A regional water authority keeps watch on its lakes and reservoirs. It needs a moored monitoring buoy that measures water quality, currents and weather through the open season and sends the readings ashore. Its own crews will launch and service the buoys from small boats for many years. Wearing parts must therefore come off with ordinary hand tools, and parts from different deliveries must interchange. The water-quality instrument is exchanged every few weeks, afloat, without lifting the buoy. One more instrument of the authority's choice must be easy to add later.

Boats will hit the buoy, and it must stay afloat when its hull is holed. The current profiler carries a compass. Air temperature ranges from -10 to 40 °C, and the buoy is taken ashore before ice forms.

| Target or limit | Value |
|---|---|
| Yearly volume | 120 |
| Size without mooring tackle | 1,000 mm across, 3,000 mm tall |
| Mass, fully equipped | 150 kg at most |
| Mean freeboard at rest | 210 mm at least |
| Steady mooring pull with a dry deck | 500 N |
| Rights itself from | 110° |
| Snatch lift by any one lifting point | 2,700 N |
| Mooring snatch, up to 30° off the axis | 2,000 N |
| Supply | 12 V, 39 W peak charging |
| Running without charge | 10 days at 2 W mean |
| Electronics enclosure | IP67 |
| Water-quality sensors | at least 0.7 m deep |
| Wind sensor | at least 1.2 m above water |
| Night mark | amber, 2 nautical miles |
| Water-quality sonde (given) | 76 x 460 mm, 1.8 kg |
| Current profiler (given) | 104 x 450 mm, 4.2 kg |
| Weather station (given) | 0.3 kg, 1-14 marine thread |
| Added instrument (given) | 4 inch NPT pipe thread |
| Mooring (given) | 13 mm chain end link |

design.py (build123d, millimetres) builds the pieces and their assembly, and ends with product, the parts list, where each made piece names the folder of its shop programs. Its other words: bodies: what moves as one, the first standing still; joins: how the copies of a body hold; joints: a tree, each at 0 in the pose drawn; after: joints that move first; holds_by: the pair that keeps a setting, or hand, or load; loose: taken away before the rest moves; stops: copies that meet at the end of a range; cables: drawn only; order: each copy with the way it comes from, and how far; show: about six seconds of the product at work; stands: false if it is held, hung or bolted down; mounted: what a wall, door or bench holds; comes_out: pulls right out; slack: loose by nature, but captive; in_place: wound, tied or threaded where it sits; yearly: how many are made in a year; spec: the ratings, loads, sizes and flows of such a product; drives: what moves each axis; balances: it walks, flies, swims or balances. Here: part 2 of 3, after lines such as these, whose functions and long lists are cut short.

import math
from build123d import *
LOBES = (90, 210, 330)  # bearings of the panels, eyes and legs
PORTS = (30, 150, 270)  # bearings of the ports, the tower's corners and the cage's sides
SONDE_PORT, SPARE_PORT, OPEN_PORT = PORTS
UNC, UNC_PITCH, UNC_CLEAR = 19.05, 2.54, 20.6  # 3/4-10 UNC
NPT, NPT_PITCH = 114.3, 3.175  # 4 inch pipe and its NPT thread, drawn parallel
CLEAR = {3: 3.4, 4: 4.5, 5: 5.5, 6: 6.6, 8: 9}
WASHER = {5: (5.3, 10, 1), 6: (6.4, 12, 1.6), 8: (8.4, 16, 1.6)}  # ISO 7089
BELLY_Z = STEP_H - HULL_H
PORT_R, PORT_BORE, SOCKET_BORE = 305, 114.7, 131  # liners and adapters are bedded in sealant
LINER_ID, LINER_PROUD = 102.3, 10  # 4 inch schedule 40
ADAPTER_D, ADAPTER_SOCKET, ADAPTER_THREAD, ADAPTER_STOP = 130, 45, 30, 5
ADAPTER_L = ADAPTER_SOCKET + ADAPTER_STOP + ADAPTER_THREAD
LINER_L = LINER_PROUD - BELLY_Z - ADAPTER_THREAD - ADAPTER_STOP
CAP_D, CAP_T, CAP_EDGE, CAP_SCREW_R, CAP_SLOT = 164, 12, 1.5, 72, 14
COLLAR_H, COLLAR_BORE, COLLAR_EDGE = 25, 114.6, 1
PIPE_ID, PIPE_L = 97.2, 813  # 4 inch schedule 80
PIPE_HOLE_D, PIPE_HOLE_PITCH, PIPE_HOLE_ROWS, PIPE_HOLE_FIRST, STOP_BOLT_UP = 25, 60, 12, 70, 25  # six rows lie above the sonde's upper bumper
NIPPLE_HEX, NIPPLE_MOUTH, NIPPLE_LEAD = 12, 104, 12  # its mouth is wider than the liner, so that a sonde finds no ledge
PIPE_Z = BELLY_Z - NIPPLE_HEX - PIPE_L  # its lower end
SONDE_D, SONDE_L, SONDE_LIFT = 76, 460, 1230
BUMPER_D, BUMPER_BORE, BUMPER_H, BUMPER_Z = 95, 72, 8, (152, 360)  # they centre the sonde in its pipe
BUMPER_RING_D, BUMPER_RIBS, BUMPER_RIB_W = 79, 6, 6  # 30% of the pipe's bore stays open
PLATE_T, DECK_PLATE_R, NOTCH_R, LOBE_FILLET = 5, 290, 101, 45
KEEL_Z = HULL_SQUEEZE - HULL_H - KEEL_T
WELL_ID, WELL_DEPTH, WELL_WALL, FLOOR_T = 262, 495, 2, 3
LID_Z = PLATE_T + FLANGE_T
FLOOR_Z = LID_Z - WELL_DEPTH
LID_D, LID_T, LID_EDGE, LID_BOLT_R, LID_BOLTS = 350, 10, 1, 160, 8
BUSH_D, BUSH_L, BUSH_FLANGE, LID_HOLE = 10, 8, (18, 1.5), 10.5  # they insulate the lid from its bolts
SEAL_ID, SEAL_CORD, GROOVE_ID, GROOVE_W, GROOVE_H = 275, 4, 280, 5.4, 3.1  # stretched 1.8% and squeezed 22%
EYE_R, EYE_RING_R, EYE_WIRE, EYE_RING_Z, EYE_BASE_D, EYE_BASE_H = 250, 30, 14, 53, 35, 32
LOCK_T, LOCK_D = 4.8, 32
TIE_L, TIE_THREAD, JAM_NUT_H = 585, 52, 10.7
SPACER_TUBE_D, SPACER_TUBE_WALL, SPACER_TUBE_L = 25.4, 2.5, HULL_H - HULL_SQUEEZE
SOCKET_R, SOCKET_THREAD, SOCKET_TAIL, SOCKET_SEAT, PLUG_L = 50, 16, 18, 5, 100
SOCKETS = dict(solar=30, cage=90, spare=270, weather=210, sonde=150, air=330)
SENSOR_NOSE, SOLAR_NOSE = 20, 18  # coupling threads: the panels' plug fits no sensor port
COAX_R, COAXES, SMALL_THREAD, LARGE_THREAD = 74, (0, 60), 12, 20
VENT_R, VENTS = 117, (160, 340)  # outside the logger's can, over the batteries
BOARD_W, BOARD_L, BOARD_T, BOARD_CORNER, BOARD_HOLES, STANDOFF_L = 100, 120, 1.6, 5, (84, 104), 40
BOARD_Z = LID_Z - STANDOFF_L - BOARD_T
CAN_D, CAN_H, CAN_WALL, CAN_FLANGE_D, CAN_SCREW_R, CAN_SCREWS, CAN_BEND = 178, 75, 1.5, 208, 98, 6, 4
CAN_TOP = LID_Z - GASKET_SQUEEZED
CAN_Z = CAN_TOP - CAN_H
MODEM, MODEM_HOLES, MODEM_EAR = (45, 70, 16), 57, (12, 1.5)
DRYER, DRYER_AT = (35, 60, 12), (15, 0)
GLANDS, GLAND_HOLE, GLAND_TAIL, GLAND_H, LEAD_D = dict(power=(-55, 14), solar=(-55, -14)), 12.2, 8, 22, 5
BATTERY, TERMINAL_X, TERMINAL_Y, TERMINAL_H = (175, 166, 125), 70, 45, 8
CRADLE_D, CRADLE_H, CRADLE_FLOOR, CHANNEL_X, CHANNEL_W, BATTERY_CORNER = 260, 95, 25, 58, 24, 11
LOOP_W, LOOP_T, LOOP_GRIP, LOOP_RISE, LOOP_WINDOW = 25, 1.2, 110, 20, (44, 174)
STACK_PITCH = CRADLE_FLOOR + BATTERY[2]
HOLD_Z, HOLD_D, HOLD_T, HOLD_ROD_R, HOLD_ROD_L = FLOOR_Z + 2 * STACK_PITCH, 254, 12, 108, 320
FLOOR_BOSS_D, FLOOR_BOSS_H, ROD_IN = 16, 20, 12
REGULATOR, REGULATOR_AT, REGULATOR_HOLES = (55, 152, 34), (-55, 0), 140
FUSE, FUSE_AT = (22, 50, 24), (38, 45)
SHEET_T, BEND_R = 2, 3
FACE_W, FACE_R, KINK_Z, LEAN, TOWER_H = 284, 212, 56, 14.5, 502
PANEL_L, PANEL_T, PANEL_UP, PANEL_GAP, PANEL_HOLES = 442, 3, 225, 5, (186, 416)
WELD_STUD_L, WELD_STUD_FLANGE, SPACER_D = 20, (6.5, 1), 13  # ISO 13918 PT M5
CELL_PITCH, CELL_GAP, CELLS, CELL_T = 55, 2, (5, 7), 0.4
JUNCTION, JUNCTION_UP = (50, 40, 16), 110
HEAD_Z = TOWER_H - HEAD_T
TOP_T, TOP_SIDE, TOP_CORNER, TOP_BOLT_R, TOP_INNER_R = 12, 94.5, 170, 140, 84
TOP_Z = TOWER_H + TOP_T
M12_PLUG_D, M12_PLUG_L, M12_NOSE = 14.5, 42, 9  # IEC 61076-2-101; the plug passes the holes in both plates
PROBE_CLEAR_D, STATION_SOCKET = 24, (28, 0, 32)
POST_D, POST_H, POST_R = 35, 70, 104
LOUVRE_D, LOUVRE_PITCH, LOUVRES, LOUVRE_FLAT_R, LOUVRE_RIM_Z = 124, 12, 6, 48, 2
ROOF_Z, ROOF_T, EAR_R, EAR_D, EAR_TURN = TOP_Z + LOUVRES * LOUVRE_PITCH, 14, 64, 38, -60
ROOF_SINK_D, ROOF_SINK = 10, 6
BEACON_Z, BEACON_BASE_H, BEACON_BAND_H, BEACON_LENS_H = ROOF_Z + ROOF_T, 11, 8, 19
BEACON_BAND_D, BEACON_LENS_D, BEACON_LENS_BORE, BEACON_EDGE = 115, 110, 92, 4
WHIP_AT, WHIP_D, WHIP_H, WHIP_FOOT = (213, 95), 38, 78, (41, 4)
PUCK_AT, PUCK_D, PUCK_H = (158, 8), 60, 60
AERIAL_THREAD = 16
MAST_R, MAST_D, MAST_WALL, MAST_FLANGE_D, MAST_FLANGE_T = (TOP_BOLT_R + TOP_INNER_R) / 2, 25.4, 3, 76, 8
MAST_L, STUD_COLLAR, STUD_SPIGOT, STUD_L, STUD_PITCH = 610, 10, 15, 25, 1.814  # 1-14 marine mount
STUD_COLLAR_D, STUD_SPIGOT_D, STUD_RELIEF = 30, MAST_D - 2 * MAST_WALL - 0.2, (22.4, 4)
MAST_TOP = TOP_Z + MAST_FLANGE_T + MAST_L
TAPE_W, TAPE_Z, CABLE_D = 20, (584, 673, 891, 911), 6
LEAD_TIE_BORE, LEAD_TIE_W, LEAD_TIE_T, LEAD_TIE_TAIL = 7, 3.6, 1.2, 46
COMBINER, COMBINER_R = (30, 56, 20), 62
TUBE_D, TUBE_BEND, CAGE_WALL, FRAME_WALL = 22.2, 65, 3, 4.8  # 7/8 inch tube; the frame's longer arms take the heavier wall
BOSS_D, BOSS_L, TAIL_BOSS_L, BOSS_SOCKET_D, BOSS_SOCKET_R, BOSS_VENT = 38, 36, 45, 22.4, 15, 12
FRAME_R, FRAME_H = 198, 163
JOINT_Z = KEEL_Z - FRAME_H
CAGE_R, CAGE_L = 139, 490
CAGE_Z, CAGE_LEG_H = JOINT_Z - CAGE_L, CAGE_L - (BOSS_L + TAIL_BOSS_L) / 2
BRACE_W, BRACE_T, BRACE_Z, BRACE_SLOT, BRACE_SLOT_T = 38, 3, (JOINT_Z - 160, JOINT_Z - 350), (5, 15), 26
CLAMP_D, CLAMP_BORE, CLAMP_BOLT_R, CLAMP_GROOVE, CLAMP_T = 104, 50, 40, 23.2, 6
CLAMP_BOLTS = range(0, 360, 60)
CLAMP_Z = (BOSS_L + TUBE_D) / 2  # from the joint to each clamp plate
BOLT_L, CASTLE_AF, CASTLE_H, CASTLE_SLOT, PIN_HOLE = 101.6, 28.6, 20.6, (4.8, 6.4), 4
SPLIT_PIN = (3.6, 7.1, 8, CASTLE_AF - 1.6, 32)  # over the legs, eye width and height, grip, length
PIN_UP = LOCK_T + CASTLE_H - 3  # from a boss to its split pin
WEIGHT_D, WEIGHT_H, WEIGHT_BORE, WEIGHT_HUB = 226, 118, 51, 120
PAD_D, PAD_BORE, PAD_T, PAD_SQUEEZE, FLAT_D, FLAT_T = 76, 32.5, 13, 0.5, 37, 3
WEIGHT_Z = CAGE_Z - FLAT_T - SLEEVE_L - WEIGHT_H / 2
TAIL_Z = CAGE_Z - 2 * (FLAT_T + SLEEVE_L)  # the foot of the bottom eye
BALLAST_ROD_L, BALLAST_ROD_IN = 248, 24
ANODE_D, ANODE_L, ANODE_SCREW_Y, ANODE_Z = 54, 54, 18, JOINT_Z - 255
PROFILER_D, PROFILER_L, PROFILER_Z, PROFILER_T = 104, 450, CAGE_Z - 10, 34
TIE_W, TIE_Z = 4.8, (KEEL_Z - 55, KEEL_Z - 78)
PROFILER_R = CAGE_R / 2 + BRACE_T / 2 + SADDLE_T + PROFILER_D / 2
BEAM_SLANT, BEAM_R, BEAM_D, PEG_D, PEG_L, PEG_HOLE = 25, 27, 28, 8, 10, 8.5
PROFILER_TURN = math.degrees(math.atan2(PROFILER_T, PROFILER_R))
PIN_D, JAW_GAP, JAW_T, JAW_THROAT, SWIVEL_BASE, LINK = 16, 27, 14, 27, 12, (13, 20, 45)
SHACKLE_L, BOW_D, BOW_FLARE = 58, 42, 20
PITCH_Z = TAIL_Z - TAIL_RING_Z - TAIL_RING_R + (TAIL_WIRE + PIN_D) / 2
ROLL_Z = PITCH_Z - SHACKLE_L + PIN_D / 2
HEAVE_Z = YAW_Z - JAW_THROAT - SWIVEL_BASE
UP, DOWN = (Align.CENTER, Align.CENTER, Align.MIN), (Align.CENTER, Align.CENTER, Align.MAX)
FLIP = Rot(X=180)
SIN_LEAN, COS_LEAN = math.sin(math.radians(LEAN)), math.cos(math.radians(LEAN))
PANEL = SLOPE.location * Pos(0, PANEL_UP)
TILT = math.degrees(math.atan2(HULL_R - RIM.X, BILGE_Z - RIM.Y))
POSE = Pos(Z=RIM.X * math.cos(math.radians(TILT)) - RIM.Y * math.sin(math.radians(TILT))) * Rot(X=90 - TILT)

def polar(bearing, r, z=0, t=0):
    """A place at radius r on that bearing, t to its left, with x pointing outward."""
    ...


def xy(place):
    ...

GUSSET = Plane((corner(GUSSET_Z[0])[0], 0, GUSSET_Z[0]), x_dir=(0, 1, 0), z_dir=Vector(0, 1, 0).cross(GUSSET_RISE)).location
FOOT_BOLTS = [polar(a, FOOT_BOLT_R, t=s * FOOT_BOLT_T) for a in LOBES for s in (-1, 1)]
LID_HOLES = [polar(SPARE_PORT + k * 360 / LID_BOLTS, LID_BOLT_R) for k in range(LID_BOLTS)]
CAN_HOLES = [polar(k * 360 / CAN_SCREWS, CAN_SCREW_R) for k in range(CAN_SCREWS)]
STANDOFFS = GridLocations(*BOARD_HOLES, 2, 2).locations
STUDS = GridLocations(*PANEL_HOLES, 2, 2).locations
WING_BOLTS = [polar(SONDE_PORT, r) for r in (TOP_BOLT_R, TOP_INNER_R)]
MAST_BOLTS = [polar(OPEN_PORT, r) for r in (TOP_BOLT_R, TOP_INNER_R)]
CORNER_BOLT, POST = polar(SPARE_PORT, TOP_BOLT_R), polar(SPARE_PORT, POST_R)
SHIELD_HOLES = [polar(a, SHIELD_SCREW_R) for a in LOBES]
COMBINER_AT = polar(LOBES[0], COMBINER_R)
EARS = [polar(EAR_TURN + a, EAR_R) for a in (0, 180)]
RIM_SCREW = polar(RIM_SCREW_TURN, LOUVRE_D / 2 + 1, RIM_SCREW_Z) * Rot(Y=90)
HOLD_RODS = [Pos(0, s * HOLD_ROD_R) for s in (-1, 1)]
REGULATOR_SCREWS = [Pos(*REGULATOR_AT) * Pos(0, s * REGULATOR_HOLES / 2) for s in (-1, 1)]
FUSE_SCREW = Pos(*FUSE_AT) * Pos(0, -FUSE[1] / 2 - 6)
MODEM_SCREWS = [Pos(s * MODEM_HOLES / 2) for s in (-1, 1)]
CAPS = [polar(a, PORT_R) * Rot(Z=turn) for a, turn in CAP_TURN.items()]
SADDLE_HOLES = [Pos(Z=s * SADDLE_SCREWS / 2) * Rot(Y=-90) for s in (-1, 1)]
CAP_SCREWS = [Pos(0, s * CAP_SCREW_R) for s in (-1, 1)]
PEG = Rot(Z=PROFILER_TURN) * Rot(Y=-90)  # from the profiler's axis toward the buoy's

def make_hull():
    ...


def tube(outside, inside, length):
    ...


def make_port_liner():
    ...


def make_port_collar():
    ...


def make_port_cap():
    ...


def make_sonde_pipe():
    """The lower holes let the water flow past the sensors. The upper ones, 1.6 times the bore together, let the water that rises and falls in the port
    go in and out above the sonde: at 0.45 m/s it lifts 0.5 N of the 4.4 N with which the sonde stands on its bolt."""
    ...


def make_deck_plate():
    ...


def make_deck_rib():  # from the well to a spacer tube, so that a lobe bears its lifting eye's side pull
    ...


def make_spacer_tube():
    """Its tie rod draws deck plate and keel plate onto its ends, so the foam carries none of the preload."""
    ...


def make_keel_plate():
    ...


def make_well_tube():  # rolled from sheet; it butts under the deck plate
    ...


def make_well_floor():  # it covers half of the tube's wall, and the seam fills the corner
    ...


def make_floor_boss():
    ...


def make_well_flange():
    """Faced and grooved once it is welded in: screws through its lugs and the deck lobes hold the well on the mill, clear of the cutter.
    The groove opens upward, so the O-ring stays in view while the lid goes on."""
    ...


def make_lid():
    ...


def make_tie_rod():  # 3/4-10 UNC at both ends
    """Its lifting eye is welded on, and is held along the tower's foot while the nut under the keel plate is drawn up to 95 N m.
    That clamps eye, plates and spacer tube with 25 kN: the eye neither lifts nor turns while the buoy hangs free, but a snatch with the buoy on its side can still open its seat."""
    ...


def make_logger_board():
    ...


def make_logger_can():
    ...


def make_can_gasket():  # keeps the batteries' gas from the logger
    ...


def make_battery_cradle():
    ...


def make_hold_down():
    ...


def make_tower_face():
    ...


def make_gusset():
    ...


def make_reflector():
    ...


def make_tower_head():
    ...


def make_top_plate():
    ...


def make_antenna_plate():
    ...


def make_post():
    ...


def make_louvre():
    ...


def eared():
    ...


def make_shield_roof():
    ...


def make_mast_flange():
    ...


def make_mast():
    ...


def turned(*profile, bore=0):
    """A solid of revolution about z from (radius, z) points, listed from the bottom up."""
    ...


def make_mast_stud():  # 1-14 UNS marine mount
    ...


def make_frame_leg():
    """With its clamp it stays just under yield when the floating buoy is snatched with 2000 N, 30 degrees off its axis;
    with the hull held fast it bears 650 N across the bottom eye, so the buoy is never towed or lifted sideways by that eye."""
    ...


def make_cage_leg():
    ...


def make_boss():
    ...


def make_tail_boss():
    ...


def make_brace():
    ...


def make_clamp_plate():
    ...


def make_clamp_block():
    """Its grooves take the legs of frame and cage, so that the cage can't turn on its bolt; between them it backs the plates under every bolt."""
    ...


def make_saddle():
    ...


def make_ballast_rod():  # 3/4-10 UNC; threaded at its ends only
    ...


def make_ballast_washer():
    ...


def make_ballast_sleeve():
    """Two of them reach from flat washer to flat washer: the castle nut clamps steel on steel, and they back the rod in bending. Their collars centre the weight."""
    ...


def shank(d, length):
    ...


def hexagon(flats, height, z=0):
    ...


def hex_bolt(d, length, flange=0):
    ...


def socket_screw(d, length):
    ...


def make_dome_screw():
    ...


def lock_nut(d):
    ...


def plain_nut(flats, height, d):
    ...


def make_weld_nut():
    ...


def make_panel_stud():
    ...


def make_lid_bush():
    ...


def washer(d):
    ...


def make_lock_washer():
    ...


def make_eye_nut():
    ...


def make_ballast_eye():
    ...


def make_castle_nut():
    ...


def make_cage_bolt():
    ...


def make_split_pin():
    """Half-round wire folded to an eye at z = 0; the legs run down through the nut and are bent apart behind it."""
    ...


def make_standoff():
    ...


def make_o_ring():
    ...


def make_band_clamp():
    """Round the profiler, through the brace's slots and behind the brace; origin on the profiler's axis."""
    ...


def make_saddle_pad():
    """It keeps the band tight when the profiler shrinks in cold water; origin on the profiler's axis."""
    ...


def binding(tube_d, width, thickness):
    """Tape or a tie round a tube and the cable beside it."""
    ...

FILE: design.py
def make_lead_tie():
    """Drawn tight round the sonde's lead, with its tail left standing."""
    r = LEAD_TIE_BORE / 2 + LEAD_TIE_T
    with BuildPart() as tie:
        Cylinder(r, LEAD_TIE_W)
        with Locations((r + LEAD_TIE_T, 0, 0)):  # the head
            Box(4 * LEAD_TIE_T, 4 * LEAD_TIE_T, LEAD_TIE_W + 2 * LEAD_TIE_T)
        Box(LEAD_TIE_TAIL, LEAD_TIE_T, LEAD_TIE_W, align=(Align.MIN, Align.CENTER, Align.CENTER))
        Hole(LEAD_TIE_BORE / 2)
    return tie.part


def make_cable_gland():
    with BuildPart() as gland:
        add(shank(SMALL_THREAD, GLAND_TAIL))
        add(hexagon(15, 4))
        add(turned((6, 4), (6, 6), (8, 6), (8, GLAND_H - 5), (6, GLAND_H)))
        Hole(LEAD_D / 2)
    return gland.part


def make_battery_loop():
    """It passes under the battery and stands up over it as a grip."""
    side, top = BATTERY[1] / 2, BATTERY[2]
    with BuildPart() as loop:
        with BuildSketch(Plane.YZ):
            inside = Polygon((-side, 0), (side, 0), (side, top), (LOOP_GRIP / 2, top + LOOP_RISE), (-LOOP_GRIP / 2, top + LOOP_RISE), (-side, top), align=None)
            offset(amount=LOOP_T)
            add(inside, mode=Mode.SUBTRACT)
        extrude(amount=LOOP_W / 2, both=True)
    return loop.part


def make_sonde_bumper():
    """A thin ring with ribs: the water passes between them, and their ramps ride over the pipe's holes."""
    r = BUMPER_D / 2
    with BuildPart() as bumper:
        add(turned((r - 4, 0), (r, 3), (r, BUMPER_H - 3), (r - 4, BUMPER_H), bore=BUMPER_BORE))
        with BuildSketch():
            Circle(BUMPER_RING_D / 2)
            with PolarLocations(r, BUMPER_RIBS):
                Rectangle(r, BUMPER_RIB_W)
        extrude(amount=BUMPER_H, mode=Mode.INTERSECT)
    return bumper.part


def make_anode_half():
    with BuildPart() as half:
        add(turned((ANODE_D / 2 - 10, -ANODE_L / 2), (ANODE_D / 2, -10), (ANODE_D / 2, 10), (ANODE_D / 2 - 10, ANODE_L / 2), bore=TUBE_D))
        split(bisect_by=Plane.YZ.offset(0.5))
        with Locations(Pos(8, ANODE_SCREW_Y) * Rot(Y=90)):
            Hole(CLEAR[5] / 2, ANODE_D)
            Cylinder(9.5 / 2, ANODE_D, align=UP, mode=Mode.SUBTRACT)
        with Locations(Pos(ANODE_D / 2, -ANODE_SCREW_Y) * Rot(Y=90)):
            Hole(5 / 2, ANODE_D)
    return half.part


# ---------------------------------------------------------------- bought: pipe fittings, ballast and tackle

def make_port_adapter():
    step = ADAPTER_THREAD + ADAPTER_STOP
    with BuildPart() as adapter:
        add(tube(ADAPTER_D, LINER_ID, ADAPTER_L))
        Cylinder(NPT / 2, ADAPTER_THREAD, align=UP, mode=Mode.SUBTRACT)
        with Locations((0, 0, step)):
            Cylinder(NPT / 2 + 0.1, ADAPTER_SOCKET, align=UP, mode=Mode.SUBTRACT)
    return adapter.part


def make_pipe_adapter():
    with BuildPart() as adapter:
        add(turned((ADAPTER_D / 2, -NIPPLE_HEX - ADAPTER_SOCKET), (ADAPTER_D / 2, 0), (NPT / 2, 0), (NPT / 2, ADAPTER_THREAD - 5), (NPT / 2 - 2, ADAPTER_THREAD - 3), bore=PIPE_ID))
        with Locations((0, 0, -NIPPLE_HEX)):
            Cylinder(NPT / 2 + 0.1, ADAPTER_SOCKET, align=DOWN, mode=Mode.SUBTRACT)
        with Locations((0, 0, ADAPTER_THREAD - 3)):
            Cone(PIPE_ID / 2, NIPPLE_MOUTH / 2, NIPPLE_LEAD, align=DOWN, mode=Mode.SUBTRACT)
    return adapter.part


def make_weight():
    r = WEIGHT_D / 2
    half = [(WEIGHT_HUB / 2, 0), (WEIGHT_HUB / 2 + 6, 0), (WEIGHT_HUB / 2 + 8, 2), (r - 12, 2), (r - 10, 0), (r - 2, 0), (r, 2), (r, 8), (r - 1.5, 9)]
    return turned(*half, *[(x, WEIGHT_H - z) for x, z in reversed(half)], bore=WEIGHT_BORE)


def jaw_eyes(thickness):
    """Two eyes on the x axis, still solid: the caller bores them for a screw pin."""
    with BuildPart() as eyes:
        with GridLocations(JAW_GAP + thickness, 0, 2, 1):
            Cylinder(PIN_D, thickness, rotation=(0, 90, 0))
    return eyes.part


def make_shackle():
    leg, bow, centre = (JAW_GAP + JAW_T) / 2, (BOW_D + JAW_T) / 2, BOW_D / 2 - SHACKLE_L
    flare = math.acos((leg + BOW_FLARE) / (bow + BOW_FLARE))
    knee, x, z = centre + (bow + BOW_FLARE) * math.sin(flare), bow * math.cos(flare), centre + bow * math.sin(flare)
    with BuildPart() as shackle:
        with BuildLine(Plane.XZ) as path:
            for side in (1, -1):
                Line((side * leg, 0), (side * leg, knee))
                TangentArc((side * leg, knee), (side * x, z), tangent=(0, -1))
            ThreePointArc((x, z), (0, centre - bow), (-x, z))
        with BuildSketch():
            with Locations((leg, 0)):
                Circle(JAW_T / 2 - 0.1)
        sweep(path=path.line)
        add(jaw_eyes(JAW_T))
        Cylinder(PIN_D / 2, 3 * JAW_GAP, rotation=(0, 90, 0), mode=Mode.SUBTRACT)
    return shackle.part


def swivel_jaw(mode):
    """The pin lies on the x axis, the swivel's face below it."""
    deep, wide = JAW_THROAT + SWIVEL_BASE, JAW_GAP + 2 * JAW_T
    with BuildPart() as jaw:
        Box(wide, 2 * PIN_D - 4, deep, align=DOWN)
        fillet(jaw.edges().filter_by(Axis.Y).group_by(Axis.Z)[0], SWIVEL_BASE)
        Box(JAW_GAP, 2 * PIN_D, JAW_THROAT, align=DOWN, mode=Mode.SUBTRACT)
        add(jaw_eyes(JAW_T))
        Cylinder(PIN_D / 2, 3 * JAW_GAP, rotation=(0, 90, 0), mode=Mode.SUBTRACT)
        with Locations((0, 0, -deep)):  # the headed stem of one half turns in the other
            if mode == Mode.ADD:
                add(turned((10, -10), (10, -6), (7, -6), (7, 0)))
            else:
                add(turned((7.1, 0), (7.1, 5.9), (10.1, 5.9), (10.1, 10.1)), mode=mode)
    return jaw.part


def make_screw_pin():
    reach = JAW_GAP / 2 + JAW_T
    with BuildPart() as pin:
        add(turned((PIN_D / 2 - 1, -reach), (PIN_D / 2, 1 - reach), (PIN_D / 2, reach), (PIN_D / 2 + 3, reach), (PIN_D / 2 + 3, reach + 4)))
        with Locations((0, 0, reach + 10)):
            Cylinder(9, 7, rotation=(90, 0, 0))
            Cylinder(3, 7, rotation=(90, 0, 0), mode=Mode.SUBTRACT)
    return pin.part


def make_chain_link():
    wire, wide, long = LINK
    with BuildPart() as link:
        with BuildSketch(Plane.YZ):
            with Locations((0, (PIN_D - long) / 2)):
                SlotOverall(long + 2 * wire, wide + 2 * wire, rotation=90)
                SlotOverall(long, wide, rotation=90, mode=Mode.SUBTRACT)
        extrude(amount=wire / 2, both=True)
        fillet(link.edges().filter_by(Axis.X, reverse=True), 0.45 * wire)
    return link.part


# ---------------------------------------------------------------- bought: electrics and instruments

def make_panel_laminate():
    with BuildPart() as panel:
        with BuildSketch():
            RectangleRounded(FACE_W, PANEL_L, 8)
            with Locations(*STUDS):
                Circle(CLEAR[5] / 2 + 0.25, mode=Mode.SUBTRACT)
        extrude(amount=PANEL_T)
        with Locations((0, JUNCTION_UP)):  # junction box
            Box(*JUNCTION, align=DOWN)
    return panel.part


def make_panel_cells():
    across, along = (n * CELL_PITCH for n in CELLS)
    with BuildPart() as cells:
        with BuildSketch():
            with GridLocations(CELL_PITCH, CELL_PITCH, *CELLS):
                Rectangle(CELL_PITCH - CELL_GAP, CELL_PITCH - CELL_GAP)
            with GridLocations(3 * CELL_PITCH, 3 * CELL_PITCH, 2, 2):  # the wafers' cropped corners
                Rectangle(15, 15, rotation=45, mode=Mode.SUBTRACT)
            with GridLocations(CELL_PITCH, 0, CELLS[0], 1):  # ribbons and bus bars
                Rectangle(3, along + 14)
            with GridLocations(0, along + 10, 1, 2):
                Rectangle(across - CELL_PITCH + 12, 3)
        extrude(amount=CELL_T)
    return cells.part


def ribbed_tail(z, length):
    """The profile of a strain relief that tapers upward from z."""
    ribs = [(z + 8 + k * (length - 10) / 6, 9 - 0.55 * k) for k in range(6)]
    return [(10, z), (9.5, z + 6), *[p for at, r in ribs for p in ((r - 1.5, at - 1), (r, at + 0.5), (r, at + 2.5), (r - 1.8, at + 3.5))], (5, z + length)]


def make_cable_plug(coupling=SENSOR_NOSE):
    with BuildPart() as plug:
        add(turned((15, 0), (16, 1), (16, 24), (14.5, 25), (14.5, 28), (16, 29), (16, 44), (13, 52), *ribbed_tail(54, PLUG_L - 54)))
        with PolarLocations(16.6, 10):  # finger flutes
            Cylinder(2, 22, align=UP, mode=Mode.SUBTRACT)
        Cylinder(coupling / 2, 15, align=UP, mode=Mode.SUBTRACT)
    return plug.part


def make_blanking_cap():
    with BuildPart() as cap:
        add(turned((13, -6), (14, -5), (14, 0), (SENSOR_NOSE / 2, 0), (SENSOR_NOSE / 2, 13), (SENSOR_NOSE / 2 - 1, 14)))
        with PolarLocations(14.6, 10):  # finger flutes
            Hole(2)
    return cap.part


def make_sensor_plug():
    r = M12_PLUG_D / 2
    with BuildPart() as plug:
        add(turned((r - 0.5, 0), (r, 0.5), (r, 12), (r - 1.5, 12), (r - 1.5, 14), (r - 0.5, 15), (r - 0.5, 28), (4, M12_PLUG_L)))
        Cylinder(SMALL_THREAD / 2, M12_NOSE + 1, align=UP, mode=Mode.SUBTRACT)
        Hole(CABLE_D / 2)  # the lead runs through to the contacts
    return plug.part


def keyed_nose(z, coupling=SENSOR_NOSE):
    with BuildPart() as nose:
        add(turned((coupling / 2, z), (coupling / 2, z + 13), (coupling / 2 - 1, z + 14)))
        with BuildSketch(Plane.XY.offset(z + 4)):
            Circle(6.5)
            with Locations((6.5, 0)):
                Rectangle(3, 2.5, mode=Mode.SUBTRACT)  # key
        extrude(amount=10, mode=Mode.SUBTRACT)
    return nose.part


def make_receptacle(coupling=SENSOR_NOSE):
    with BuildPart() as receptacle:
        add(shank(SOCKET_THREAD, SOCKET_TAIL))
        add(hexagon(24, SOCKET_SEAT))
        add(keyed_nose(SOCKET_SEAT, coupling))
    return receptacle.part


def make_line_socket():
    with BuildPart() as socket:
        add(turned(*[(r, -z) for r, z in reversed([(14, 0), (15, 1), (15, 30), (13.5, 32), (13.5, 54), *ribbed_tail(56, PLUG_L - 56)])]))
        add(keyed_nose(0))
    return socket.part


def make_coax_bulkhead():
    with BuildPart() as bulkhead:
        add(shank(SMALL_THREAD, 16))
        add(hexagon(17, 4))
        add(turned((5.5, 4), (5.5, 8), (7.5, 8), (7.5, 22), (4, 24), (4, 34)))
    return bulkhead.part


def make_vent():
    with BuildPart() as vent:
        add(shank(LARGE_THREAD, LID_T))
        add(hexagon(24, 5))
        add(turned((11.5, 5), (11.5, 11), (9, 13)))
        with Locations((0, 0, 6)):  # the bore, up to the membrane
            Cylinder(7, 2 * LID_T, align=DOWN, mode=Mode.SUBTRACT)
        with Locations(*[Pos(Z=8.5) * Rot(Z=a) for a in (0, 60, 120)]):  # outlets under the hood
            Box(24, 5, 2, mode=Mode.SUBTRACT)
    return vent.part


def block(size, radius):
    with BuildPart() as piece:
        Box(*size, align=UP)
        fillet(piece.edges().filter_by(Axis.Z), radius)
    return piece.part


def make_battery():
    with BuildPart() as battery:
        add(block(BATTERY, BATTERY_CORNER))
        with Locations(*[(TERMINAL_X, s * TERMINAL_Y, BATTERY[2]) for s in (-1, 1)]):
            Cylinder(7, TERMINAL_H, align=UP)
    return battery.part


def make_regulator():
    with BuildPart() as regulator:
        add(block((*REGULATOR[:2], 2), 4))
        add(block((REGULATOR[0], REGULATOR_HOLES - 16, REGULATOR[2]), 3))
        with Locations((REGULATOR[0] / 2, 0, REGULATOR[2])):  # the terminal strip's step
            Box(30, 90, 12, align=DOWN, mode=Mode.SUBTRACT)
        with GridLocations(0, REGULATOR_HOLES, 1, 2):
            Hole(CLEAR[4] / 2)
    return regulator.part


def make_fuse_holder():
    with BuildPart() as holder:
        add(block(FUSE, 3))
        with Locations((0, -FUSE[1] / 2 - 6)):
            Box(12, 14, 2, align=UP)
            Hole(CLEAR[4] / 2)
    return holder.part


def make_modem():
    ear, ear_t = MODEM_EAR
    with BuildPart() as modem:
        add(block(MODEM, 3))
        add(block((MODEM_HOLES + ear, ear, ear_t), 3))
        with Locations(*MODEM_SCREWS):
            Hole(CLEAR[3] / 2)
    return modem.part


def make_combiner():
    with BuildPart() as box:
        add(block(COMBINER, 4))
        Hole(CLEAR[5] / 2)
    return box.part


def make_air_probe():
    nose, mount = SMALL_THREAD / 2, LARGE_THREAD / 2
    return turned((nose, -TOP_T - M12_NOSE), (nose, -TOP_T), (mount, -TOP_T), (mount, 0), (13, 0), (13, 6), (7, 8), (7, 50), (5, 53))


def make_beacon_base():
    with BuildPart() as base:
        extrude(eared(), BEACON_BASE_H)
        fillet(base.edges().group_by(Axis.Z)[-1], 2.5)
        with Locations(*[Pos(Z=BEACON_BASE_H) * ear for ear in EARS]):
            Hole(CLEAR[6] / 2)
    return base.part


def make_rim_screw():
    with BuildPart() as screw:
        add(shank(4, 8))
        add(turned((4, 0), (4, 1.8), (2.2, 3.1)))
        with Locations(*[Pos(Z=3.1) * Rot(Z=a) for a in (0, 90)]):
            Box(4.4, 0.8, 1.8, align=DOWN, mode=Mode.SUBTRACT)
    return screw.part


def make_beacon_band():
    with BuildPart() as band:
        Cylinder(BEACON_BAND_D / 2, BEACON_BAND_H, align=UP)
        fillet(band.edges().sort_by(Axis.Z)[-1], (BEACON_BAND_D - BEACON_LENS_D) / 2)
    return band.part


def make_beacon_lens():
    with BuildPart() as lens:
        Cone(BEACON_LENS_D / 2, BEACON_LENS_D / 2 - 2, BEACON_LENS_H, align=UP)
        fillet(lens.edges().sort_by(Axis.Z)[-1], BEACON_EDGE)
        Hole(BEACON_LENS_BORE / 2)
    return lens.part


def make_beacon_led():
    return turned((40, 0), (40, 6), (30, 8), (30, BEACON_LENS_H))


def make_beacon_top():
    with BuildPart() as top:
        with BuildSketch(Plane.XZ):
            with BuildLine():
                Polyline((0, 7), (0, 0), (49, 0), (48, 3))
                TangentArc((0, 7), (48, 3), tangent=(1, 0))
            make_face()
        revolve(axis=Axis.Z)
    return top.part


def aerial(foot, tip, height, edge, flange=None):
    with BuildPart() as piece:
        Cone(foot / 2, tip / 2, height, align=UP)
        fillet(piece.edges().sort_by(Axis.Z)[-1], edge)
        if flange:
            Cylinder(flange[0] / 2, flange[1], align=UP)
        add(shank(AERIAL_THREAD, TOP_T + 12))
    return piece.part


def make_weather_station():
    with BuildPart() as station:
        add(turned((19, 0), (19, 34), (34, 44), (36, 48), (36, 100), (33, 104)))
        add(turned((33, 118), (36, 121), (36, 128), (28, 134), (12, 137)))
        with Locations((0, 0, 104)):
            with PolarLocations(28, 4):  # the wind blows through between the posts
                Cylinder(3, 14, align=UP)
        with Locations(STATION_SOCKET):  # M12 socket
            Cylinder(M12_PLUG_D / 2, 15, align=UP)
            Cylinder(SMALL_THREAD / 2, M12_NOSE, align=DOWN)
        Cylinder(MAST_D / 2, STUD_L + 2, align=UP, mode=Mode.SUBTRACT)
    return station.part


def make_sonde():
    r = SONDE_D / 2
    grooves = [p for z in BUMPER_Z for p in ((r, z), (BUMPER_BORE / 2, z), (BUMPER_BORE / 2, z + BUMPER_H), (r, z + BUMPER_H))]
    with BuildPart() as sonde:
        add(turned((r - 3, 0), (r, 3), *grooves, (r, SONDE_L - 75), (r - 12, SONDE_L - 60), (12, SONDE_L - 58), (12, SONDE_L - 30), (5, SONDE_L)))
        with Locations((0, 0, 8)):  # the guard round the sensors
            Cylinder(r - 3, 130, align=UP, mode=Mode.SUBTRACT)
        with Locations(*[Pos(Z=70) * Rot(Z=a) for a in (0, 60, 120)]):
            Box(SONDE_D + 2, 16, 90, mode=Mode.SUBTRACT)
        with Locations((0, 0, 138)):
            with PolarLocations(19, 4):
                Cylinder(8, 85, align=DOWN)
    return sonde.part


def make_profiler():
    r, slant = PROFILER_D / 2, math.tan(math.radians(BEAM_SLANT))
    with BuildPart() as profiler:
        add(turned((8, 0), (r - 3, (r - 11) * slant), (r, 26), (r, 44), (r - 1.5, 45), (r - 1.5, 48), (r, 49), (r, PROFILER_L - 55), (r - 4, PROFILER_L - 50),
                   (12, PROFILER_L - 50), (12, PROFILER_L - 25), (5, PROFILER_L)))
        with Locations(*[polar(PROFILER_TURN + a, BEAM_R, (BEAM_R - 8) * slant) * Rot(Y=-BEAM_SLANT) for a in (0, 120, 240)]):  # the transducers' faces
            Cylinder(BEAM_D / 2, 6, mode=Mode.SUBTRACT)
        with Locations(Pos(Z=BRACE_Z[1] - PROFILER_Z) * PEG):
            Cylinder(PEG_D / 2, r + PEG_L, align=UP)
    return profiler.part


# ---------------------------------------------------------------- assembly

def at(place, piece):
    return POSE * place * piece


def pointing(origin, way):
    return Plane(origin, z_dir=way).location


COUPLER = pointing((-259, 37, 45), (-1, 0.04, 0))
HANGING = pointing((39, -265, 540), (-0.13, 0.99, 0.1))
LEAD_TIE = Plane((208, 180, 108), x_dir=(1, 2, 0), z_dir=(2, -1, -0.5)).location
MAST = polar(OPEN_PORT, MAST_R) * Rot(Z=180)
SONDE = polar(SONDE_PORT, PORT_R)
STOP_BOLT = SONDE * Pos(Z=PIPE_Z + STOP_BOLT_UP) * Rot(X=90)
ANODE = polar(LOBES[0], CAGE_R, ANODE_Z)
PROFILER = polar(SPARE_PORT, PROFILER_R, t=PROFILER_T)
SADDLES = [polar(SPARE_PORT, (CAGE_R + BRACE_T) / 2, z, PROFILER_T) for z in BRACE_Z]
SONDE_Z = PIPE_Z + STOP_BOLT_UP + 8 / 2
LENS_Z = BEACON_Z + BEACON_BASE_H + BEACON_BAND_H
CASTLES = [Pos(Z=JOINT_Z - BOSS_L) * FLIP, Pos(Z=CAGE_Z + TAIL_BOSS_L)]
EYE_SEATS = [*[polar(a, EYE_R, PLATE_T) for a in LOBES], *[polar(a, EYE_R, KEEL_Z - JAM_NUT_H) * FLIP for a in LOBES]]
PANEL_STUDS = [polar(a, 0) * PANEL * stud for a in LOBES for stud in STUDS]
JAWS = [Pos(Z=PITCH_Z), Pos(Z=ROLL_Z) * Rot(Z=90), Pos(Z=HEAVE_Z) * FLIP]
SOLAR_SEAT, *SENSOR_SEATS = [polar(a, SOCKET_R, LID_Z + LID_T) for a in SOCKETS.values()]
GLAND_SEATS = [Pos(*place, CAN_Z) * FLIP for place in GLANDS.values()]
PROBE_PLUG, STATION_PLUG = Pos(Z=TOWER_H) * FLIP, MAST * Pos(Z=MAST_TOP + STUD_COLLAR) * Pos(*STATION_SOCKET) * FLIP
TIE_LEG = polar(LOBES[1], FRAME_R) * Rot(Z=-90)  # the profiler's cable lies along this leg, on the side of its port

if __name__ == "__main__":
    liner, adapter, collar, cap, tie_rod = make_port_liner(), make_port_adapter(), make_port_collar(), make_port_cap(), make_tie_rod()
    eye, lock_washer, castle_nut, split_pin = make_eye_nut(), make_lock_washer(), make_castle_nut(), make_split_pin()
    rib, floor_boss, cradle, battery, receptacle, plug = make_deck_rib(), make_floor_boss(), make_battery_cradle(), make_battery(), make_receptacle(), make_cable_plug()
    face, gusset, reflector, laminate, cells = make_tower_face(), make_gusset(), make_reflector(), make_panel_laminate(), make_panel_cells()
    louvre, tape, aerial_nut, bulkhead, standoff = make_louvre(), binding(MAST_D, TAPE_W, 0.6), plain_nut(22, 5, AERIAL_THREAD), make_coax_bulkhead(), make_standoff()
    boss, frame_leg, cage_leg, brace, clamp_plate = make_boss(), make_frame_leg(), make_cage_leg(), make_brace(), make_clamp_plate()
    saddle, band, anode, pad, sleeve = make_saddle(), make_band_clamp(), make_anode_half(), make_ballast_washer(), make_ballast_sleeve()
    screw_pin, flat_washer, spacer, stud = make_screw_pin(), tube(FLAT_D, UNC_CLEAR, FLAT_T), tube(SPACER_D, WELD_STUD_FLANGE[0] + 0.5, PANEL_GAP), make_panel_stud()
    nut_5, nut_6, washer_6, washer_8 = lock_nut(5), lock_nut(6), washer(6), washer(8)
    tower_bolt, lid_bolt, clamp_bolt, cap_screw = hex_bolt(8, 16, flange=18), hex_bolt(8, 20, flange=18), hex_bolt(6, 80), socket_screw(8, 30)

    wing_bolt, mast_bolt, screw_3, screw_4, hold_rod = hex_bolt(8, 35), hex_bolt(8, 30), socket_screw(3, 6), socket_screw(4, 12), shank(6, HOLD_ROD_L)
    shield_screw, beacon_screw, anode_screw = socket_screw(5, 100), socket_screw(6, 25), socket_screw(5, 20)
    jam_nut, weld_nut, washer_5, saddle_pad, tie = plain_nut(CASTLE_AF, JAM_NUT_H, UNC), make_weld_nut(), washer(5), make_saddle_pad(), binding(TUBE_D, TIE_W, 1.2)
    lid_bush, vent, gland, gland_nut, can_screw = make_lid_bush(), make_vent(), make_cable_gland(), plain_nut(17, 5, SMALL_THREAD), socket_screw(3, 8)
    battery_loop, bumper, sensor_plug, spacer_tube = make_battery_loop(), make_sonde_bumper(), make_sensor_plug(), make_spacer_tube()
    assembly = Compound(children=[
        at(Pos(), make_hull()),  # Hull-1
        *[at(polar(a, PORT_R, LINER_PROUD - LINER_L), liner) for a in PORTS],  # Port liner
        *[at(polar(a, PORT_R, BELLY_Z), adapter) for a in PORTS],  # Port adapter
        *[at(place, collar) for place in CAPS],  # Port collar
        *[at(place * Pos(Z=COLLAR_H), cap) for place in CAPS],  # Port cap
        *[at(place * screw * Pos(Z=COLLAR_H + CAP_T), cap_screw) for place in CAPS for screw in CAP_SCREWS],  # Cap screw
        at(SONDE * Pos(Z=BELLY_Z), make_pipe_adapter()),  # Pipe adapter-1
        at(SONDE * Pos(Z=PIPE_Z), make_sonde_pipe()),  # Sonde pipe-1
        at(STOP_BOLT * Pos(Z=NPT / 2), hex_bolt(8, 130)),  # Stop bolt-1
        at(STOP_BOLT * FLIP * Pos(Z=NPT / 2), lock_nut(8)),  # Stop nut-1
        at(SONDE * Pos(Z=SONDE_Z), make_sonde()),  # Sonde-1
        *[at(SONDE * Pos(Z=SONDE_Z + z), bumper) for z in BUMPER_Z],  # Sonde bumper
        at(Pos(), make_deck_plate()),  # Deck plate-1
        *[at(polar(a, 0, t=PLATE_T / 2) * Rot(X=90), rib) for a in LOBES],  # Deck rib
        *[at(polar(a, EYE_R, -SPACER_TUBE_L), spacer_tube) for a in LOBES],  # Spacer tube
        at(Pos(Z=FLOOR_Z), make_well_tube()),  # Well tube-1
        at(Pos(Z=FLOOR_Z - FLOOR_T), make_well_floor()),  # Well floor-1
        *[at(rod * Pos(Z=FLOOR_Z), floor_boss) for rod in HOLD_RODS],  # Floor boss
        at(Pos(Z=PLATE_T), make_well_flange()),  # Well flange-1
        at(Pos(Z=KEEL_Z), make_keel_plate()),  # Keel plate-1
        *[at(polar(a, EYE_R, (PLATE_T + KEEL_Z - JAM_NUT_H) / 2), tie_rod) for a in LOBES],  # Tie rod
        *[at(polar(a, EYE_R, KEEL_Z - JAM_NUT_H), jam_nut) for a in LOBES],  # Jam nut
        *[at(place * FLIP, weld_nut) for place in FOOT_BOLTS],  # Weld nut
        *[at(seat, lock_washer) for seat in EYE_SEATS + CASTLES],  # Lock washer
        *[at(seat * Pos(Z=LOCK_T), eye) for seat in EYE_SEATS],  # Eye nut
        at(Pos(Z=TAIL_Z) * FLIP, make_ballast_eye()),  # Ballast eye-1
        *[at(rod * Pos(Z=FLOOR_Z + FLOOR_BOSS_H - ROD_IN + HOLD_ROD_L), hold_rod) for rod in HOLD_RODS],  # Hold-down rod
        *[at(Pos(Z=FLOOR_Z + k * STACK_PITCH), cradle) for k in range(2)],  # Battery cradle
        *[at(Pos(Z=FLOOR_Z + CRADLE_FLOOR + k * STACK_PITCH), battery) for k in range(2)],  # Battery
        *[at(Pos(Z=FLOOR_Z + CRADLE_FLOOR + k * STACK_PITCH), battery_loop) for k in range(2)],  # Battery loop
        at(Pos(Z=HOLD_Z), make_hold_down()),  # Hold-down-1
        *[at(rod * Pos(Z=HOLD_Z + HOLD_T), washer_6) for rod in HOLD_RODS],  # Washer M6
        *[at(rod * Pos(Z=HOLD_Z + HOLD_T + WASHER[6][2]), nut_6) for rod in HOLD_RODS],  # Nut M6
        at(Pos(*REGULATOR_AT, HOLD_Z + HOLD_T), make_regulator()),  # Solar regulator-1
        at(Pos(*FUSE_AT, HOLD_Z + HOLD_T), make_fuse_holder()),  # Fuse holder-1
        *[at(place * Pos(Z=HOLD_Z + HOLD_T + 2), screw_4) for place in (*REGULATOR_SCREWS, FUSE_SCREW)],  # Screw M4
        at(Pos(Z=LID_Z), make_lid()),  # Lid-1
        at(Pos(Z=LID_Z - GROOVE_H / 2), make_o_ring()),  # O-ring-1
        *[at(hole * Pos(Z=LID_Z + LID_T), lid_bush) for hole in LID_HOLES],  # Lid bush
        *[at(hole * Pos(Z=LID_Z + LID_T + BUSH_FLANGE[1]), lid_bolt) for hole in LID_HOLES],  # Lid bolt
        at(SOLAR_SEAT, make_receptacle(SOLAR_NOSE)),  # Solar receptacle-1
        at(SOLAR_SEAT * Pos(Z=SOCKET_SEAT), make_cable_plug(SOLAR_NOSE)),  # Solar plug-1
        *[at(seat, receptacle) for seat in SENSOR_SEATS],  # Receptacle
        *[at(seat * Pos(Z=SOCKET_SEAT), plug) for seat in SENSOR_SEATS],  # Cable plug
        *[at(place, plug) for place in (COUPLER, HANGING)],  # Cable plug
        at(COUPLER, make_line_socket()),  # Line socket-1
        at(HANGING, make_blanking_cap()),  # Blanking cap-1
        *[at(polar(a, COAX_R, LID_Z + LID_T), bulkhead) for a in COAXES],  # Coax bulkhead
        *[at(polar(a, VENT_R, LID_Z + LID_T), vent) for a in VENTS],  # Vent
        *[at(place * Pos(Z=LID_Z) * FLIP, standoff) for place in STANDOFFS],  # Standoff
        at(Pos(Z=BOARD_Z), make_logger_board()),  # Logger board-1
        at(Pos(Z=CAN_Z), make_logger_can()),  # Logger can-1
        at(Pos(Z=CAN_TOP), make_can_gasket()),  # Can gasket-1
        *[at(seat, gland) for seat in GLAND_SEATS],  # Cable gland
        *[at(seat * FLIP * Pos(Z=CAN_WALL), gland_nut) for seat in GLAND_SEATS],  # Gland nut
        *[at(place * Pos(Z=CAN_TOP - CAN_WALL) * FLIP, can_screw) for place in CAN_HOLES],  # Can screw
        *[at(place * Pos(Z=LID_Z - MODEM_EAR[1]) * FLIP, screw_3) for place in MODEM_SCREWS],  # Screw M3
        *[at(place * Pos(Z=BOARD_Z) * FLIP, screw_3) for place in STANDOFFS],  # Screw M3
        at(Pos(Z=LID_Z) * FLIP, make_modem()),  # Modem-1
        at(Pos(*DRYER_AT, CAN_Z + CAN_WALL), block(DRYER, 5)),  # Desiccant-1
        *[at(polar(a, 0), face) for a in LOBES],  # Tower face
        *[at(polar(a, 0) * GUSSET, gusset) for a in PORTS],  # Gusset
        *[at(polar(a, 0) * GUSSET * Pos(Z=SHEET_T), reflector) for a in PORTS],  # Reflector
        at(Pos(Z=HEAD_Z), make_tower_head()),  # Tower head-1
        *[at(place * Pos(Z=PLATE_T + SHEET_T), tower_bolt) for place in FOOT_BOLTS],  # Tower bolt
        *[at(place, stud) for place in PANEL_STUDS],  # Panel stud
        *[at(place, spacer) for place in PANEL_STUDS],  # Panel spacer
        *[at(polar(a, 0) * PANEL * Pos(Z=PANEL_GAP), laminate) for a in LOBES],  # Solar panel
        *[at(polar(a, 0) * PANEL * Pos(Z=PANEL_GAP + PANEL_T), cells) for a in LOBES],  # Solar cells
        *[at(place * Pos(Z=PANEL_GAP + PANEL_T), washer_5) for place in PANEL_STUDS],  # Washer M5
        *[at(place * Pos(Z=PANEL_GAP + PANEL_T + WASHER[5][2]), nut_5) for place in PANEL_STUDS],  # Panel nut
        at(COMBINER_AT * Pos(Z=HEAD_Z) * FLIP, make_combiner()),  # Solar combiner-1
        at(COMBINER_AT * Pos(Z=HEAD_Z - COMBINER[2]) * FLIP, socket_screw(5, 25)),  # Combiner screw-1
        at(Pos(Z=TOWER_H), make_top_plate()),  # Top plate-1
        at(CORNER_BOLT * Pos(Z=TOP_Z), tube(24, 8.4, 2)),  # Large washer-1
        at(CORNER_BOLT * Pos(Z=TOP_Z + 2), hex_bolt(8, 25)),  # Corner bolt-1
        at(POST * Pos(Z=TOP_Z), make_post()),  # Post-1
        at(POST * Pos(Z=TOP_Z + POST_H), make_dome_screw()),  # Post screw-1
        at(Pos(Z=TOP_Z), make_air_probe()),  # Air probe-1
        *[at(Pos(Z=TOP_Z + k * LOUVRE_PITCH), louvre) for k in range(LOUVRES)],  # Louvre
        at(Pos(Z=ROOF_Z), make_shield_roof()),  # Shield roof-1
        *[at(hole * Pos(Z=BEACON_Z - ROOF_SINK), shield_screw) for hole in SHIELD_HOLES],  # Shield screw
        at(Pos(Z=BEACON_Z), make_beacon_base()),  # Beacon base-1
        at(Pos(Z=BEACON_Z + BEACON_BASE_H), make_beacon_band()),  # Beacon body-1
        at(Pos(Z=LENS_Z), make_beacon_lens()),  # Beacon lens-1
        at(Pos(Z=LENS_Z), make_beacon_led()),  # Beacon LED-1
        at(Pos(Z=LENS_Z + BEACON_LENS_H), make_beacon_top()),  # Beacon top-1
        at(Pos(Z=ROOF_Z) * RIM_SCREW, make_rim_screw()),  # Rim screw-1
        *[at(ear * Pos(Z=BEACON_Z + BEACON_BASE_H), washer_6) for ear in EARS],  # Washer M6
        *[at(ear * Pos(Z=BEACON_Z + BEACON_BASE_H + WASHER[6][2]), beacon_screw) for ear in EARS],  # Beacon screw
        at(Pos(Z=TOP_Z), make_antenna_plate()),  # Antenna plate-1
        *[at(place * Pos(Z=TOP_Z + TOP_T), washer_8) for place in WING_BOLTS],  # Washer M8
        *[at(place * Pos(Z=TOP_Z + TOP_T + WASHER[8][2]), wing_bolt) for place in WING_BOLTS],  # Antenna plate bolt
        at(Pos(*WHIP_AT, TOP_Z + TOP_T), aerial(WHIP_D, WHIP_D - 5, WHIP_H, 3, WHIP_FOOT)),  # Cellular antenna-1
        at(Pos(*PUCK_AT, TOP_Z + TOP_T), aerial(PUCK_D, PUCK_D - 2, PUCK_H, 5)),  # Satellite antenna-1
        *[at(Pos(*place, TOP_Z) * FLIP, aerial_nut) for place in (WHIP_AT, PUCK_AT)],  # Antenna nut
        at(MAST * Pos(Z=TOP_Z), make_mast_flange()),  # Mast flange-1
        at(MAST * Pos(Z=TOP_Z + MAST_FLANGE_T), make_mast()),  # Mast-1
        at(MAST * Pos(Z=MAST_TOP), make_mast_stud()),  # Mast stud-1
        *[at(place * Pos(Z=TOP_Z + MAST_FLANGE_T), washer_8) for place in MAST_BOLTS],  # Washer M8
        *[at(place * Pos(Z=TOP_Z + MAST_FLANGE_T + WASHER[8][2]), mast_bolt) for place in MAST_BOLTS],  # Mast bolt
        at(MAST * Pos(Z=MAST_TOP + STUD_COLLAR), make_weather_station()),  # Weather station-1
        *[at(place, sensor_plug) for place in (PROBE_PLUG, STATION_PLUG)],  # Sensor plug
        *[at(MAST * Pos(Z=z), tape) for z in TAPE_Z],  # Tape
        *[at(Pos(Z=z), boss) for z in (JOINT_Z + BOSS_L / 2, JOINT_Z - BOSS_L / 2)],  # Boss
        at(Pos(Z=CAGE_Z + TAIL_BOSS_L / 2), make_tail_boss()),  # Tail boss-1
        *[at(polar(a, 0, JOINT_Z + BOSS_L / 2), frame_leg) for a in LOBES],  # Frame leg
        *[at(polar(a, 0, CAGE_Z + TAIL_BOSS_L / 2), cage_leg) for a in LOBES],  # Cage leg
        *[at(polar(a, (CAGE_R - BRACE_T) / 2, z) * Plane.YZ.location, brace) for z in BRACE_Z for a in PORTS],  # Brace
        at(Pos(Z=JOINT_Z), make_clamp_block()),  # Clamp block-1
        *[at(Pos(Z=z), clamp_plate) for z in (JOINT_Z + CLAMP_Z, JOINT_Z - CLAMP_Z - CLAMP_T)],  # Clamp plate
        *[at(polar(a, CLAMP_BOLT_R, JOINT_Z + CLAMP_Z + CLAMP_T), clamp_bolt) for a in CLAMP_BOLTS],  # Clamp bolt
        *[at(polar(a, CLAMP_BOLT_R, JOINT_Z - CLAMP_Z - CLAMP_T) * FLIP, nut_6) for a in CLAMP_BOLTS],  # Nut M6
        at(Pos(Z=JOINT_Z + BOSS_L), make_cage_bolt()),  # Cage bolt-1
        *[at(seat * Pos(Z=LOCK_T), castle_nut) for seat in CASTLES],  # Castle nut
        *[at(seat * Pos(SPLIT_PIN[3] / 2, 0, PIN_UP) * Rot(Y=90) * Rot(Z=90), split_pin) for seat in CASTLES],  # Split pin
        at(Pos(Z=TAIL_Z - BALLAST_ROD_IN), make_ballast_rod()),  # Ballast rod-1
        *[at(Pos(Z=z), flat_washer) for z in (TAIL_Z, CAGE_Z - FLAT_T)],  # Flat washer
        *[at(Pos(Z=z), pad) for z in (TAIL_Z + FLAT_T, CAGE_Z - FLAT_T - PAD_T)],  # Ballast washer
        *[at(Pos(Z=WEIGHT_Z + WEIGHT_H / 2) * turn, sleeve) for turn in (FLIP, Pos())],  # Ballast sleeve
        at(Pos(Z=WEIGHT_Z), make_weight()),  # Ballast weight-1
        *[at(ANODE * Rot(Z=a), anode) for a in (0, 180)],  # Anode half
        *[at(ANODE * Rot(Z=a) * Pos(8, ANODE_SCREW_Y) * Rot(Y=90), anode_screw) for a in (0, 180)],  # Anode screw
        *[at(place, saddle) for place in SADDLES],  # Saddle
        *[at(place * hole * Pos(Z=BRACE_T), screw_4) for place in SADDLES for hole in SADDLE_HOLES],  # Screw M4
        at(PROFILER * Pos(Z=PROFILER_Z), make_profiler()),  # Current profiler-1
        *[at(PROFILER * Pos(Z=z), band) for z in BRACE_Z],  # Band clamp
        *[at(PROFILER * Pos(Z=z), saddle_pad) for z in BRACE_Z],  # Saddle pad
        *[at(TIE_LEG * Pos(Z=z), tie) for z in TIE_Z],  # Cable tie
        at(LEAD_TIE, make_lead_tie()),  # Lead tie-1
        at(JAWS[0], make_shackle()),  # Shackle-1
        at(JAWS[1], swivel_jaw(Mode.ADD)),  # Swivel head-1
        at(JAWS[2], swivel_jaw(Mode.SUBTRACT)),  # Swivel foot-1
        *[at(jaw * Rot(Y=90), screw_pin) for jaw in JAWS],  # Screw pin
        at(Pos(Z=HEAVE_Z), make_chain_link()),  # Chain link-1
    ])


# ---------------------------------------------------------------- product

def spot(x, y, z):
    return [round(v, 3) for v in (POSE * Pos(x, y, z)).position]


def way(x, y, z):
    return [round(v, 5) for v in ((POSE * Pos(x, y, z)).position - POSE.position).normalized()]


def out(bearing, rise=0):
    return math.cos(math.radians(bearing)), math.sin(math.radians(bearing)), rise


def copies(name, last, first=1):
    return [f"{name}-{k}" for k in range(first, last + 1)]


def thread(male, d, pitch, z0, z1, x=0, y=0):
    return {"male": male, "d": d, "pitch": pitch, "from": [x, y, z0], "to": [x, y, z1]}


def made(name, material, finish, *threads):
    return name, {"folder": name.lower().replace(" ", "_").replace("-", "_"), "material": material, "finish": finish, **({"threads": list(threads)} if threads else {})}


def bought(name, what, material, finish, grams=None, *threads, **more):
    return name, {"bought": what, "material": material, "finish": finish, **({"grams": grams} if grams else {}), **({"threads": list(threads)} if threads else {}), **more}


def stainless(name, what, *more):
    return bought(name, what, STEEL, BRIGHT, *more)


def put(names, direction=(0, 0, 1), travel=60):
    return {"put": [names] if isinstance(names, str) else names, "from": way(*direction), "travel": travel}


def steer(name, *moves):
    return {"put": [name], "path": [[round(v * math.hypot(*move), 2) for v in way(*move)] for move in moves]}


def group(name, first, *steps):
    return {"group": name, "steps": [{"put": [first]}, *steps]}


def cable(d, finish, start, end, *runs):
    """It leaves and arrives along start and end; each run is a body and the points on it."""
    points = [(body, Vector(p)) for body, *run in runs for p in run]
    legs = [(b - a).normalized() for (_, a), (_, b) in zip(points, points[1:])]
    ways = [start, *(a + b for a, b in zip(legs, legs[1:])), end]
    return {"d": d, "finish": finish, "through": [[body, spot(*p), way(*w)] for (body, p), w in zip(points, ways)]}


def plug_top(name):
    return (*xy(polar(SOCKETS[name], SOCKET_R)), LID_Z + LID_T + SOCKET_SEAT + PLUG_L)


def socket_tail(name):
    return (*xy(polar(SOCKETS[name], SOCKET_R)), LID_Z + LID_T - SOCKET_TAIL)


def service_loop(r, z):
    """Slack round the well, so that the lid can be laid on the deck with its leads on."""
    return [on(polar(a, r, z)) for a in range(-100, 141, 48)]


def gland_end(name, depth):
    return (*GLANDS[name], CAN_Z - depth)


def on(place, x=0, y=0, z=0):
    return tuple((place * Pos(x, y, z)).position)


STEEL, BRIGHT, WHITE, BLACK, YELLOW = "stainless steel 316", "stainless steel", "#ecebe4 plastic", "black plastic", "#f2c500"
JACKET, ORANGE, RED = "black rubber", "#e2703a rubber", "red plastic"
RISE, FALL = (0, 0, 1), (0, 0, -1)
PANEL_NAME = "solar panel 12 V 13 W, 284 x 442, semi-flexible, with junction box"
BEACON_NAME = "self-contained solar marine lantern, amber LED, 2 nautical miles, IP68"
SWIVEL_NAME = "jaw and jaw mooring swivel 16 mm, 1500 kg"
PIN_EYE = {"male": False, "d": PIN_D, "pitch": 2, "from": [-JAW_GAP / 2 - JAW_T, 0, 0], "to": [-JAW_GAP / 2, 0, 0]}
TERMINAL_Z = [FLOOR_Z + (k + 1) * STACK_PITCH + TERMINAL_H / 2 for k in range(2)]
STRIP_X, STRIP_Z, FUSE_Z = REGULATOR_AT[0] + 20, HOLD_Z + HOLD_T + REGULATOR[2] - 12, HOLD_Z + HOLD_T + FUSE[2]
BOARD_TOP, COMBINER_Z = BOARD_Z + BOARD_T, HEAD_Z - COMBINER[2]
MAST_CABLE_X = (MAST_D + CABLE_D) / 2 + 0.2
LEG_CABLE = TIE_LEG * Pos((TUBE_D + CABLE_D) / 2 + 0.2)
MOUSING = [(JAW_GAP / 2 + JAW_T + 10, 0, 0), (37, 10, -3), (29, 16, -15), (14, 16, -20), (11.5, 0, -20)]  # from a pin's eye half way round its jaw
SLOT = CAPS[1] * Pos(Z=COLLAR_H + CABLE_D / 2)  # the profiler's cable has the spare port to itself, and lies on the floor of the cap's slot
MODEM_LEADS_Z = LID_Z - MODEM[2] / 2

TOWER = [*copies("Tower face", 3), *copies("Gusset", 3), *copies("Reflector", 3), "Tower head-1", *copies("Panel stud", 12), *copies("Panel spacer", 12),
         *copies("Solar panel", 3), *copies("Solar cells", 3), *copies("Washer M5", 12), *copies("Panel nut", 12), "Solar combiner-1", "Combiner screw-1", "Top plate-1", "Large washer-1",
         "Corner bolt-1", "Post-1", "Post screw-1", "Air probe-1", *copies("Louvre", LOUVRES), "Shield roof-1", *copies("Shield screw", 3), "Beacon base-1",
         "Beacon body-1", "Beacon lens-1", "Beacon LED-1", "Beacon top-1", "Rim screw-1", *copies("Washer M6", 4, 3), *copies("Beacon screw", 2), "Antenna plate-1", *copies("Washer M8", 4),
         *copies("Antenna plate bolt", 2), "Cellular antenna-1", "Satellite antenna-1", *copies("Antenna nut", 2), "Mast flange-1", "Mast-1", "Mast stud-1",
         *copies("Mast bolt", 2), "Weather station-1", *copies("Sensor plug", 2), *copies("Tape", len(TAPE_Z))]
BUOY = ["Hull-1", *copies("Port liner", 3), *copies("Port adapter", 3), *copies("Port collar", 2), "Port cap-2", "Cap screw-1", *copies("Cap screw", 4, 3),
        "Pipe adapter-1", "Sonde pipe-1", "Stop bolt-1", "Stop nut-1", "Deck plate-1", *copies("Deck rib", 3), *copies("Spacer tube", 3), "Well tube-1", "Well floor-1", *copies("Floor boss", 2), "Well flange-1",
        "Keel plate-1", *copies("Tie rod", 3), *copies("Jam nut", 3), *copies("Weld nut", 6), *copies("Lock washer", 8), *copies("Eye nut", 6), "Ballast eye-1", *copies("Hold-down rod", 2), *copies("Battery cradle", 2),
        *copies("Battery", 2), *copies("Battery loop", 2), "Hold-down-1", *copies("Washer M6", 2), *copies("Nut M6", 8), "Solar regulator-1", "Fuse holder-1", *copies("Screw M4", 7), "Lid-1",
        "O-ring-1", *copies("Lid bush", LID_BOLTS), *copies("Lid bolt", LID_BOLTS), "Solar receptacle-1", "Solar plug-1", *copies("Receptacle", 5), *copies("Cable plug", 5),
        *copies("Coax bulkhead", 2), *copies("Vent", 2), *copies("Standoff", 4), "Logger board-1", *copies("Screw M3", 6), "Logger can-1", "Modem-1", "Desiccant-1",
        "Can gasket-1", *copies("Can screw", CAN_SCREWS), *copies("Cable gland", 2), *copies("Gland nut", 2),
        *copies("Boss", 2), "Tail boss-1", *copies("Frame leg", 3), *copies("Cage leg", 3), *copies("Brace", 6), "Clamp block-1", *copies("Clamp plate", 2),
        *copies("Clamp bolt", 6), "Cage bolt-1", *copies("Castle nut", 2), *copies("Split pin", 2), "Ballast rod-1", *copies("Flat washer", 2),
        *copies("Ballast washer", 2), *copies("Ballast sleeve", 2), "Ballast weight-1", *copies("Anode half", 2), *copies("Anode screw", 2), *copies("Saddle", 2),
        "Current profiler-1", *copies("Band clamp", 2), *copies("Saddle pad", 2), *copies("Cable tie", len(TIE_Z)), "Lead tie-1"]
CAP_SCREW_OUT, CAP_OPEN, TOWER_LIFT, UPRIGHT = 26 * 360, 170, 150, round(90 - TILT, 1)
TOWER_BOLTS = {f"tower bolt {k}": 14 * 360 for k in range(1, 7)}
SLOPE_OUT = [out(a, SIN_LEAN / COS_LEAN) for a in LOBES]

product = {
    "name": "Moored data buoy, 864 mm hull",
    "yearly": 120,
    "pieces": dict([
        made("Hull", "foam", f"{YELLOW} paint"),
        made("Port liner", "PVC", WHITE), made("Port collar", "PVC", WHITE), made("Port cap", "HDPE", WHITE), made("Sonde pipe", "PVC", "dark grey plastic"),
        *[made(name, STEEL, BRIGHT) for name in ("Deck plate", "Deck rib", "Spacer tube", "Keel plate", "Well tube", "Well floor", "Well flange", "Tower face", "Gusset", "Tower head",
                                                "Mast flange", "Mast", "Boss", "Tail boss", "Frame leg", "Cage leg", "Brace", "Clamp plate", "Ballast sleeve")],
        made("Mast stud", STEEL, BRIGHT, thread(True, MAST_D, STUD_PITCH, STUD_COLLAR + STUD_RELIEF[1], STUD_COLLAR + STUD_L)),
        made("Floor boss", STEEL, BRIGHT, thread(False, 6, 1, 0, FLOOR_BOSS_H)),
        made("Tie rod", STEEL, BRIGHT, *[thread(True, UNC, UNC_PITCH, s * TIE_L / 2, s * (TIE_L / 2 - TIE_THREAD)) for s in (-1, 1)]),
        made("Ballast rod", STEEL, BRIGHT, thread(True, UNC, UNC_PITCH, 0, TIE_THREAD), thread(True, UNC, UNC_PITCH, BALLAST_ROD_L, BALLAST_ROD_L - TIE_THREAD)),
        made("Lid", "aluminium 5052-H32", "#d9b500 paint"), made("Logger board", "FR4", "green plastic"), made("Logger can", "aluminium 3003-H14", "aluminium"),
        made("Can gasket", "foam", "black foam"), made("Battery cradle", "foam", "dark grey foam"), made("Hold-down", "PVC", WHITE), made("Reflector", "PET", f"{YELLOW} plastic"),
        made("Top plate", "PVC", WHITE), made("Antenna plate", "PVC", WHITE), made("Post", "PVC", WHITE), made("Louvre", "ASA", WHITE), made("Shield roof", "PVC", WHITE),
        made("Clamp block", "HDPE", WHITE), made("Saddle", "PVC", "dark grey plastic"), made("Ballast washer", "acetal (POM)", BLACK),
        stainless("Cap screw", "ISO4762 M8x30"), stainless("Stop nut", "ISO7040 M8"), stainless("Hold-down rod", f"ROD M6x{HOLD_ROD_L}"),
        stainless("Washer M6", "ISO7089 M6"), stainless("Nut M6", "ISO7040 M6"), stainless("Screw M4", "ISO4762 M4x12"), stainless("Washer M8", "ISO7089 M8"),
        stainless("Can screw", "ISO4762 M3x8"), stainless("Screw M3", "ISO4762 M3x6"), stainless("Panel nut", "ISO7040 M5"),
        stainless("Combiner screw", "ISO4762 M5x25"), stainless("Corner bolt", "ISO4017 M8x25"), stainless("Shield screw", "ISO4762 M5x100"),
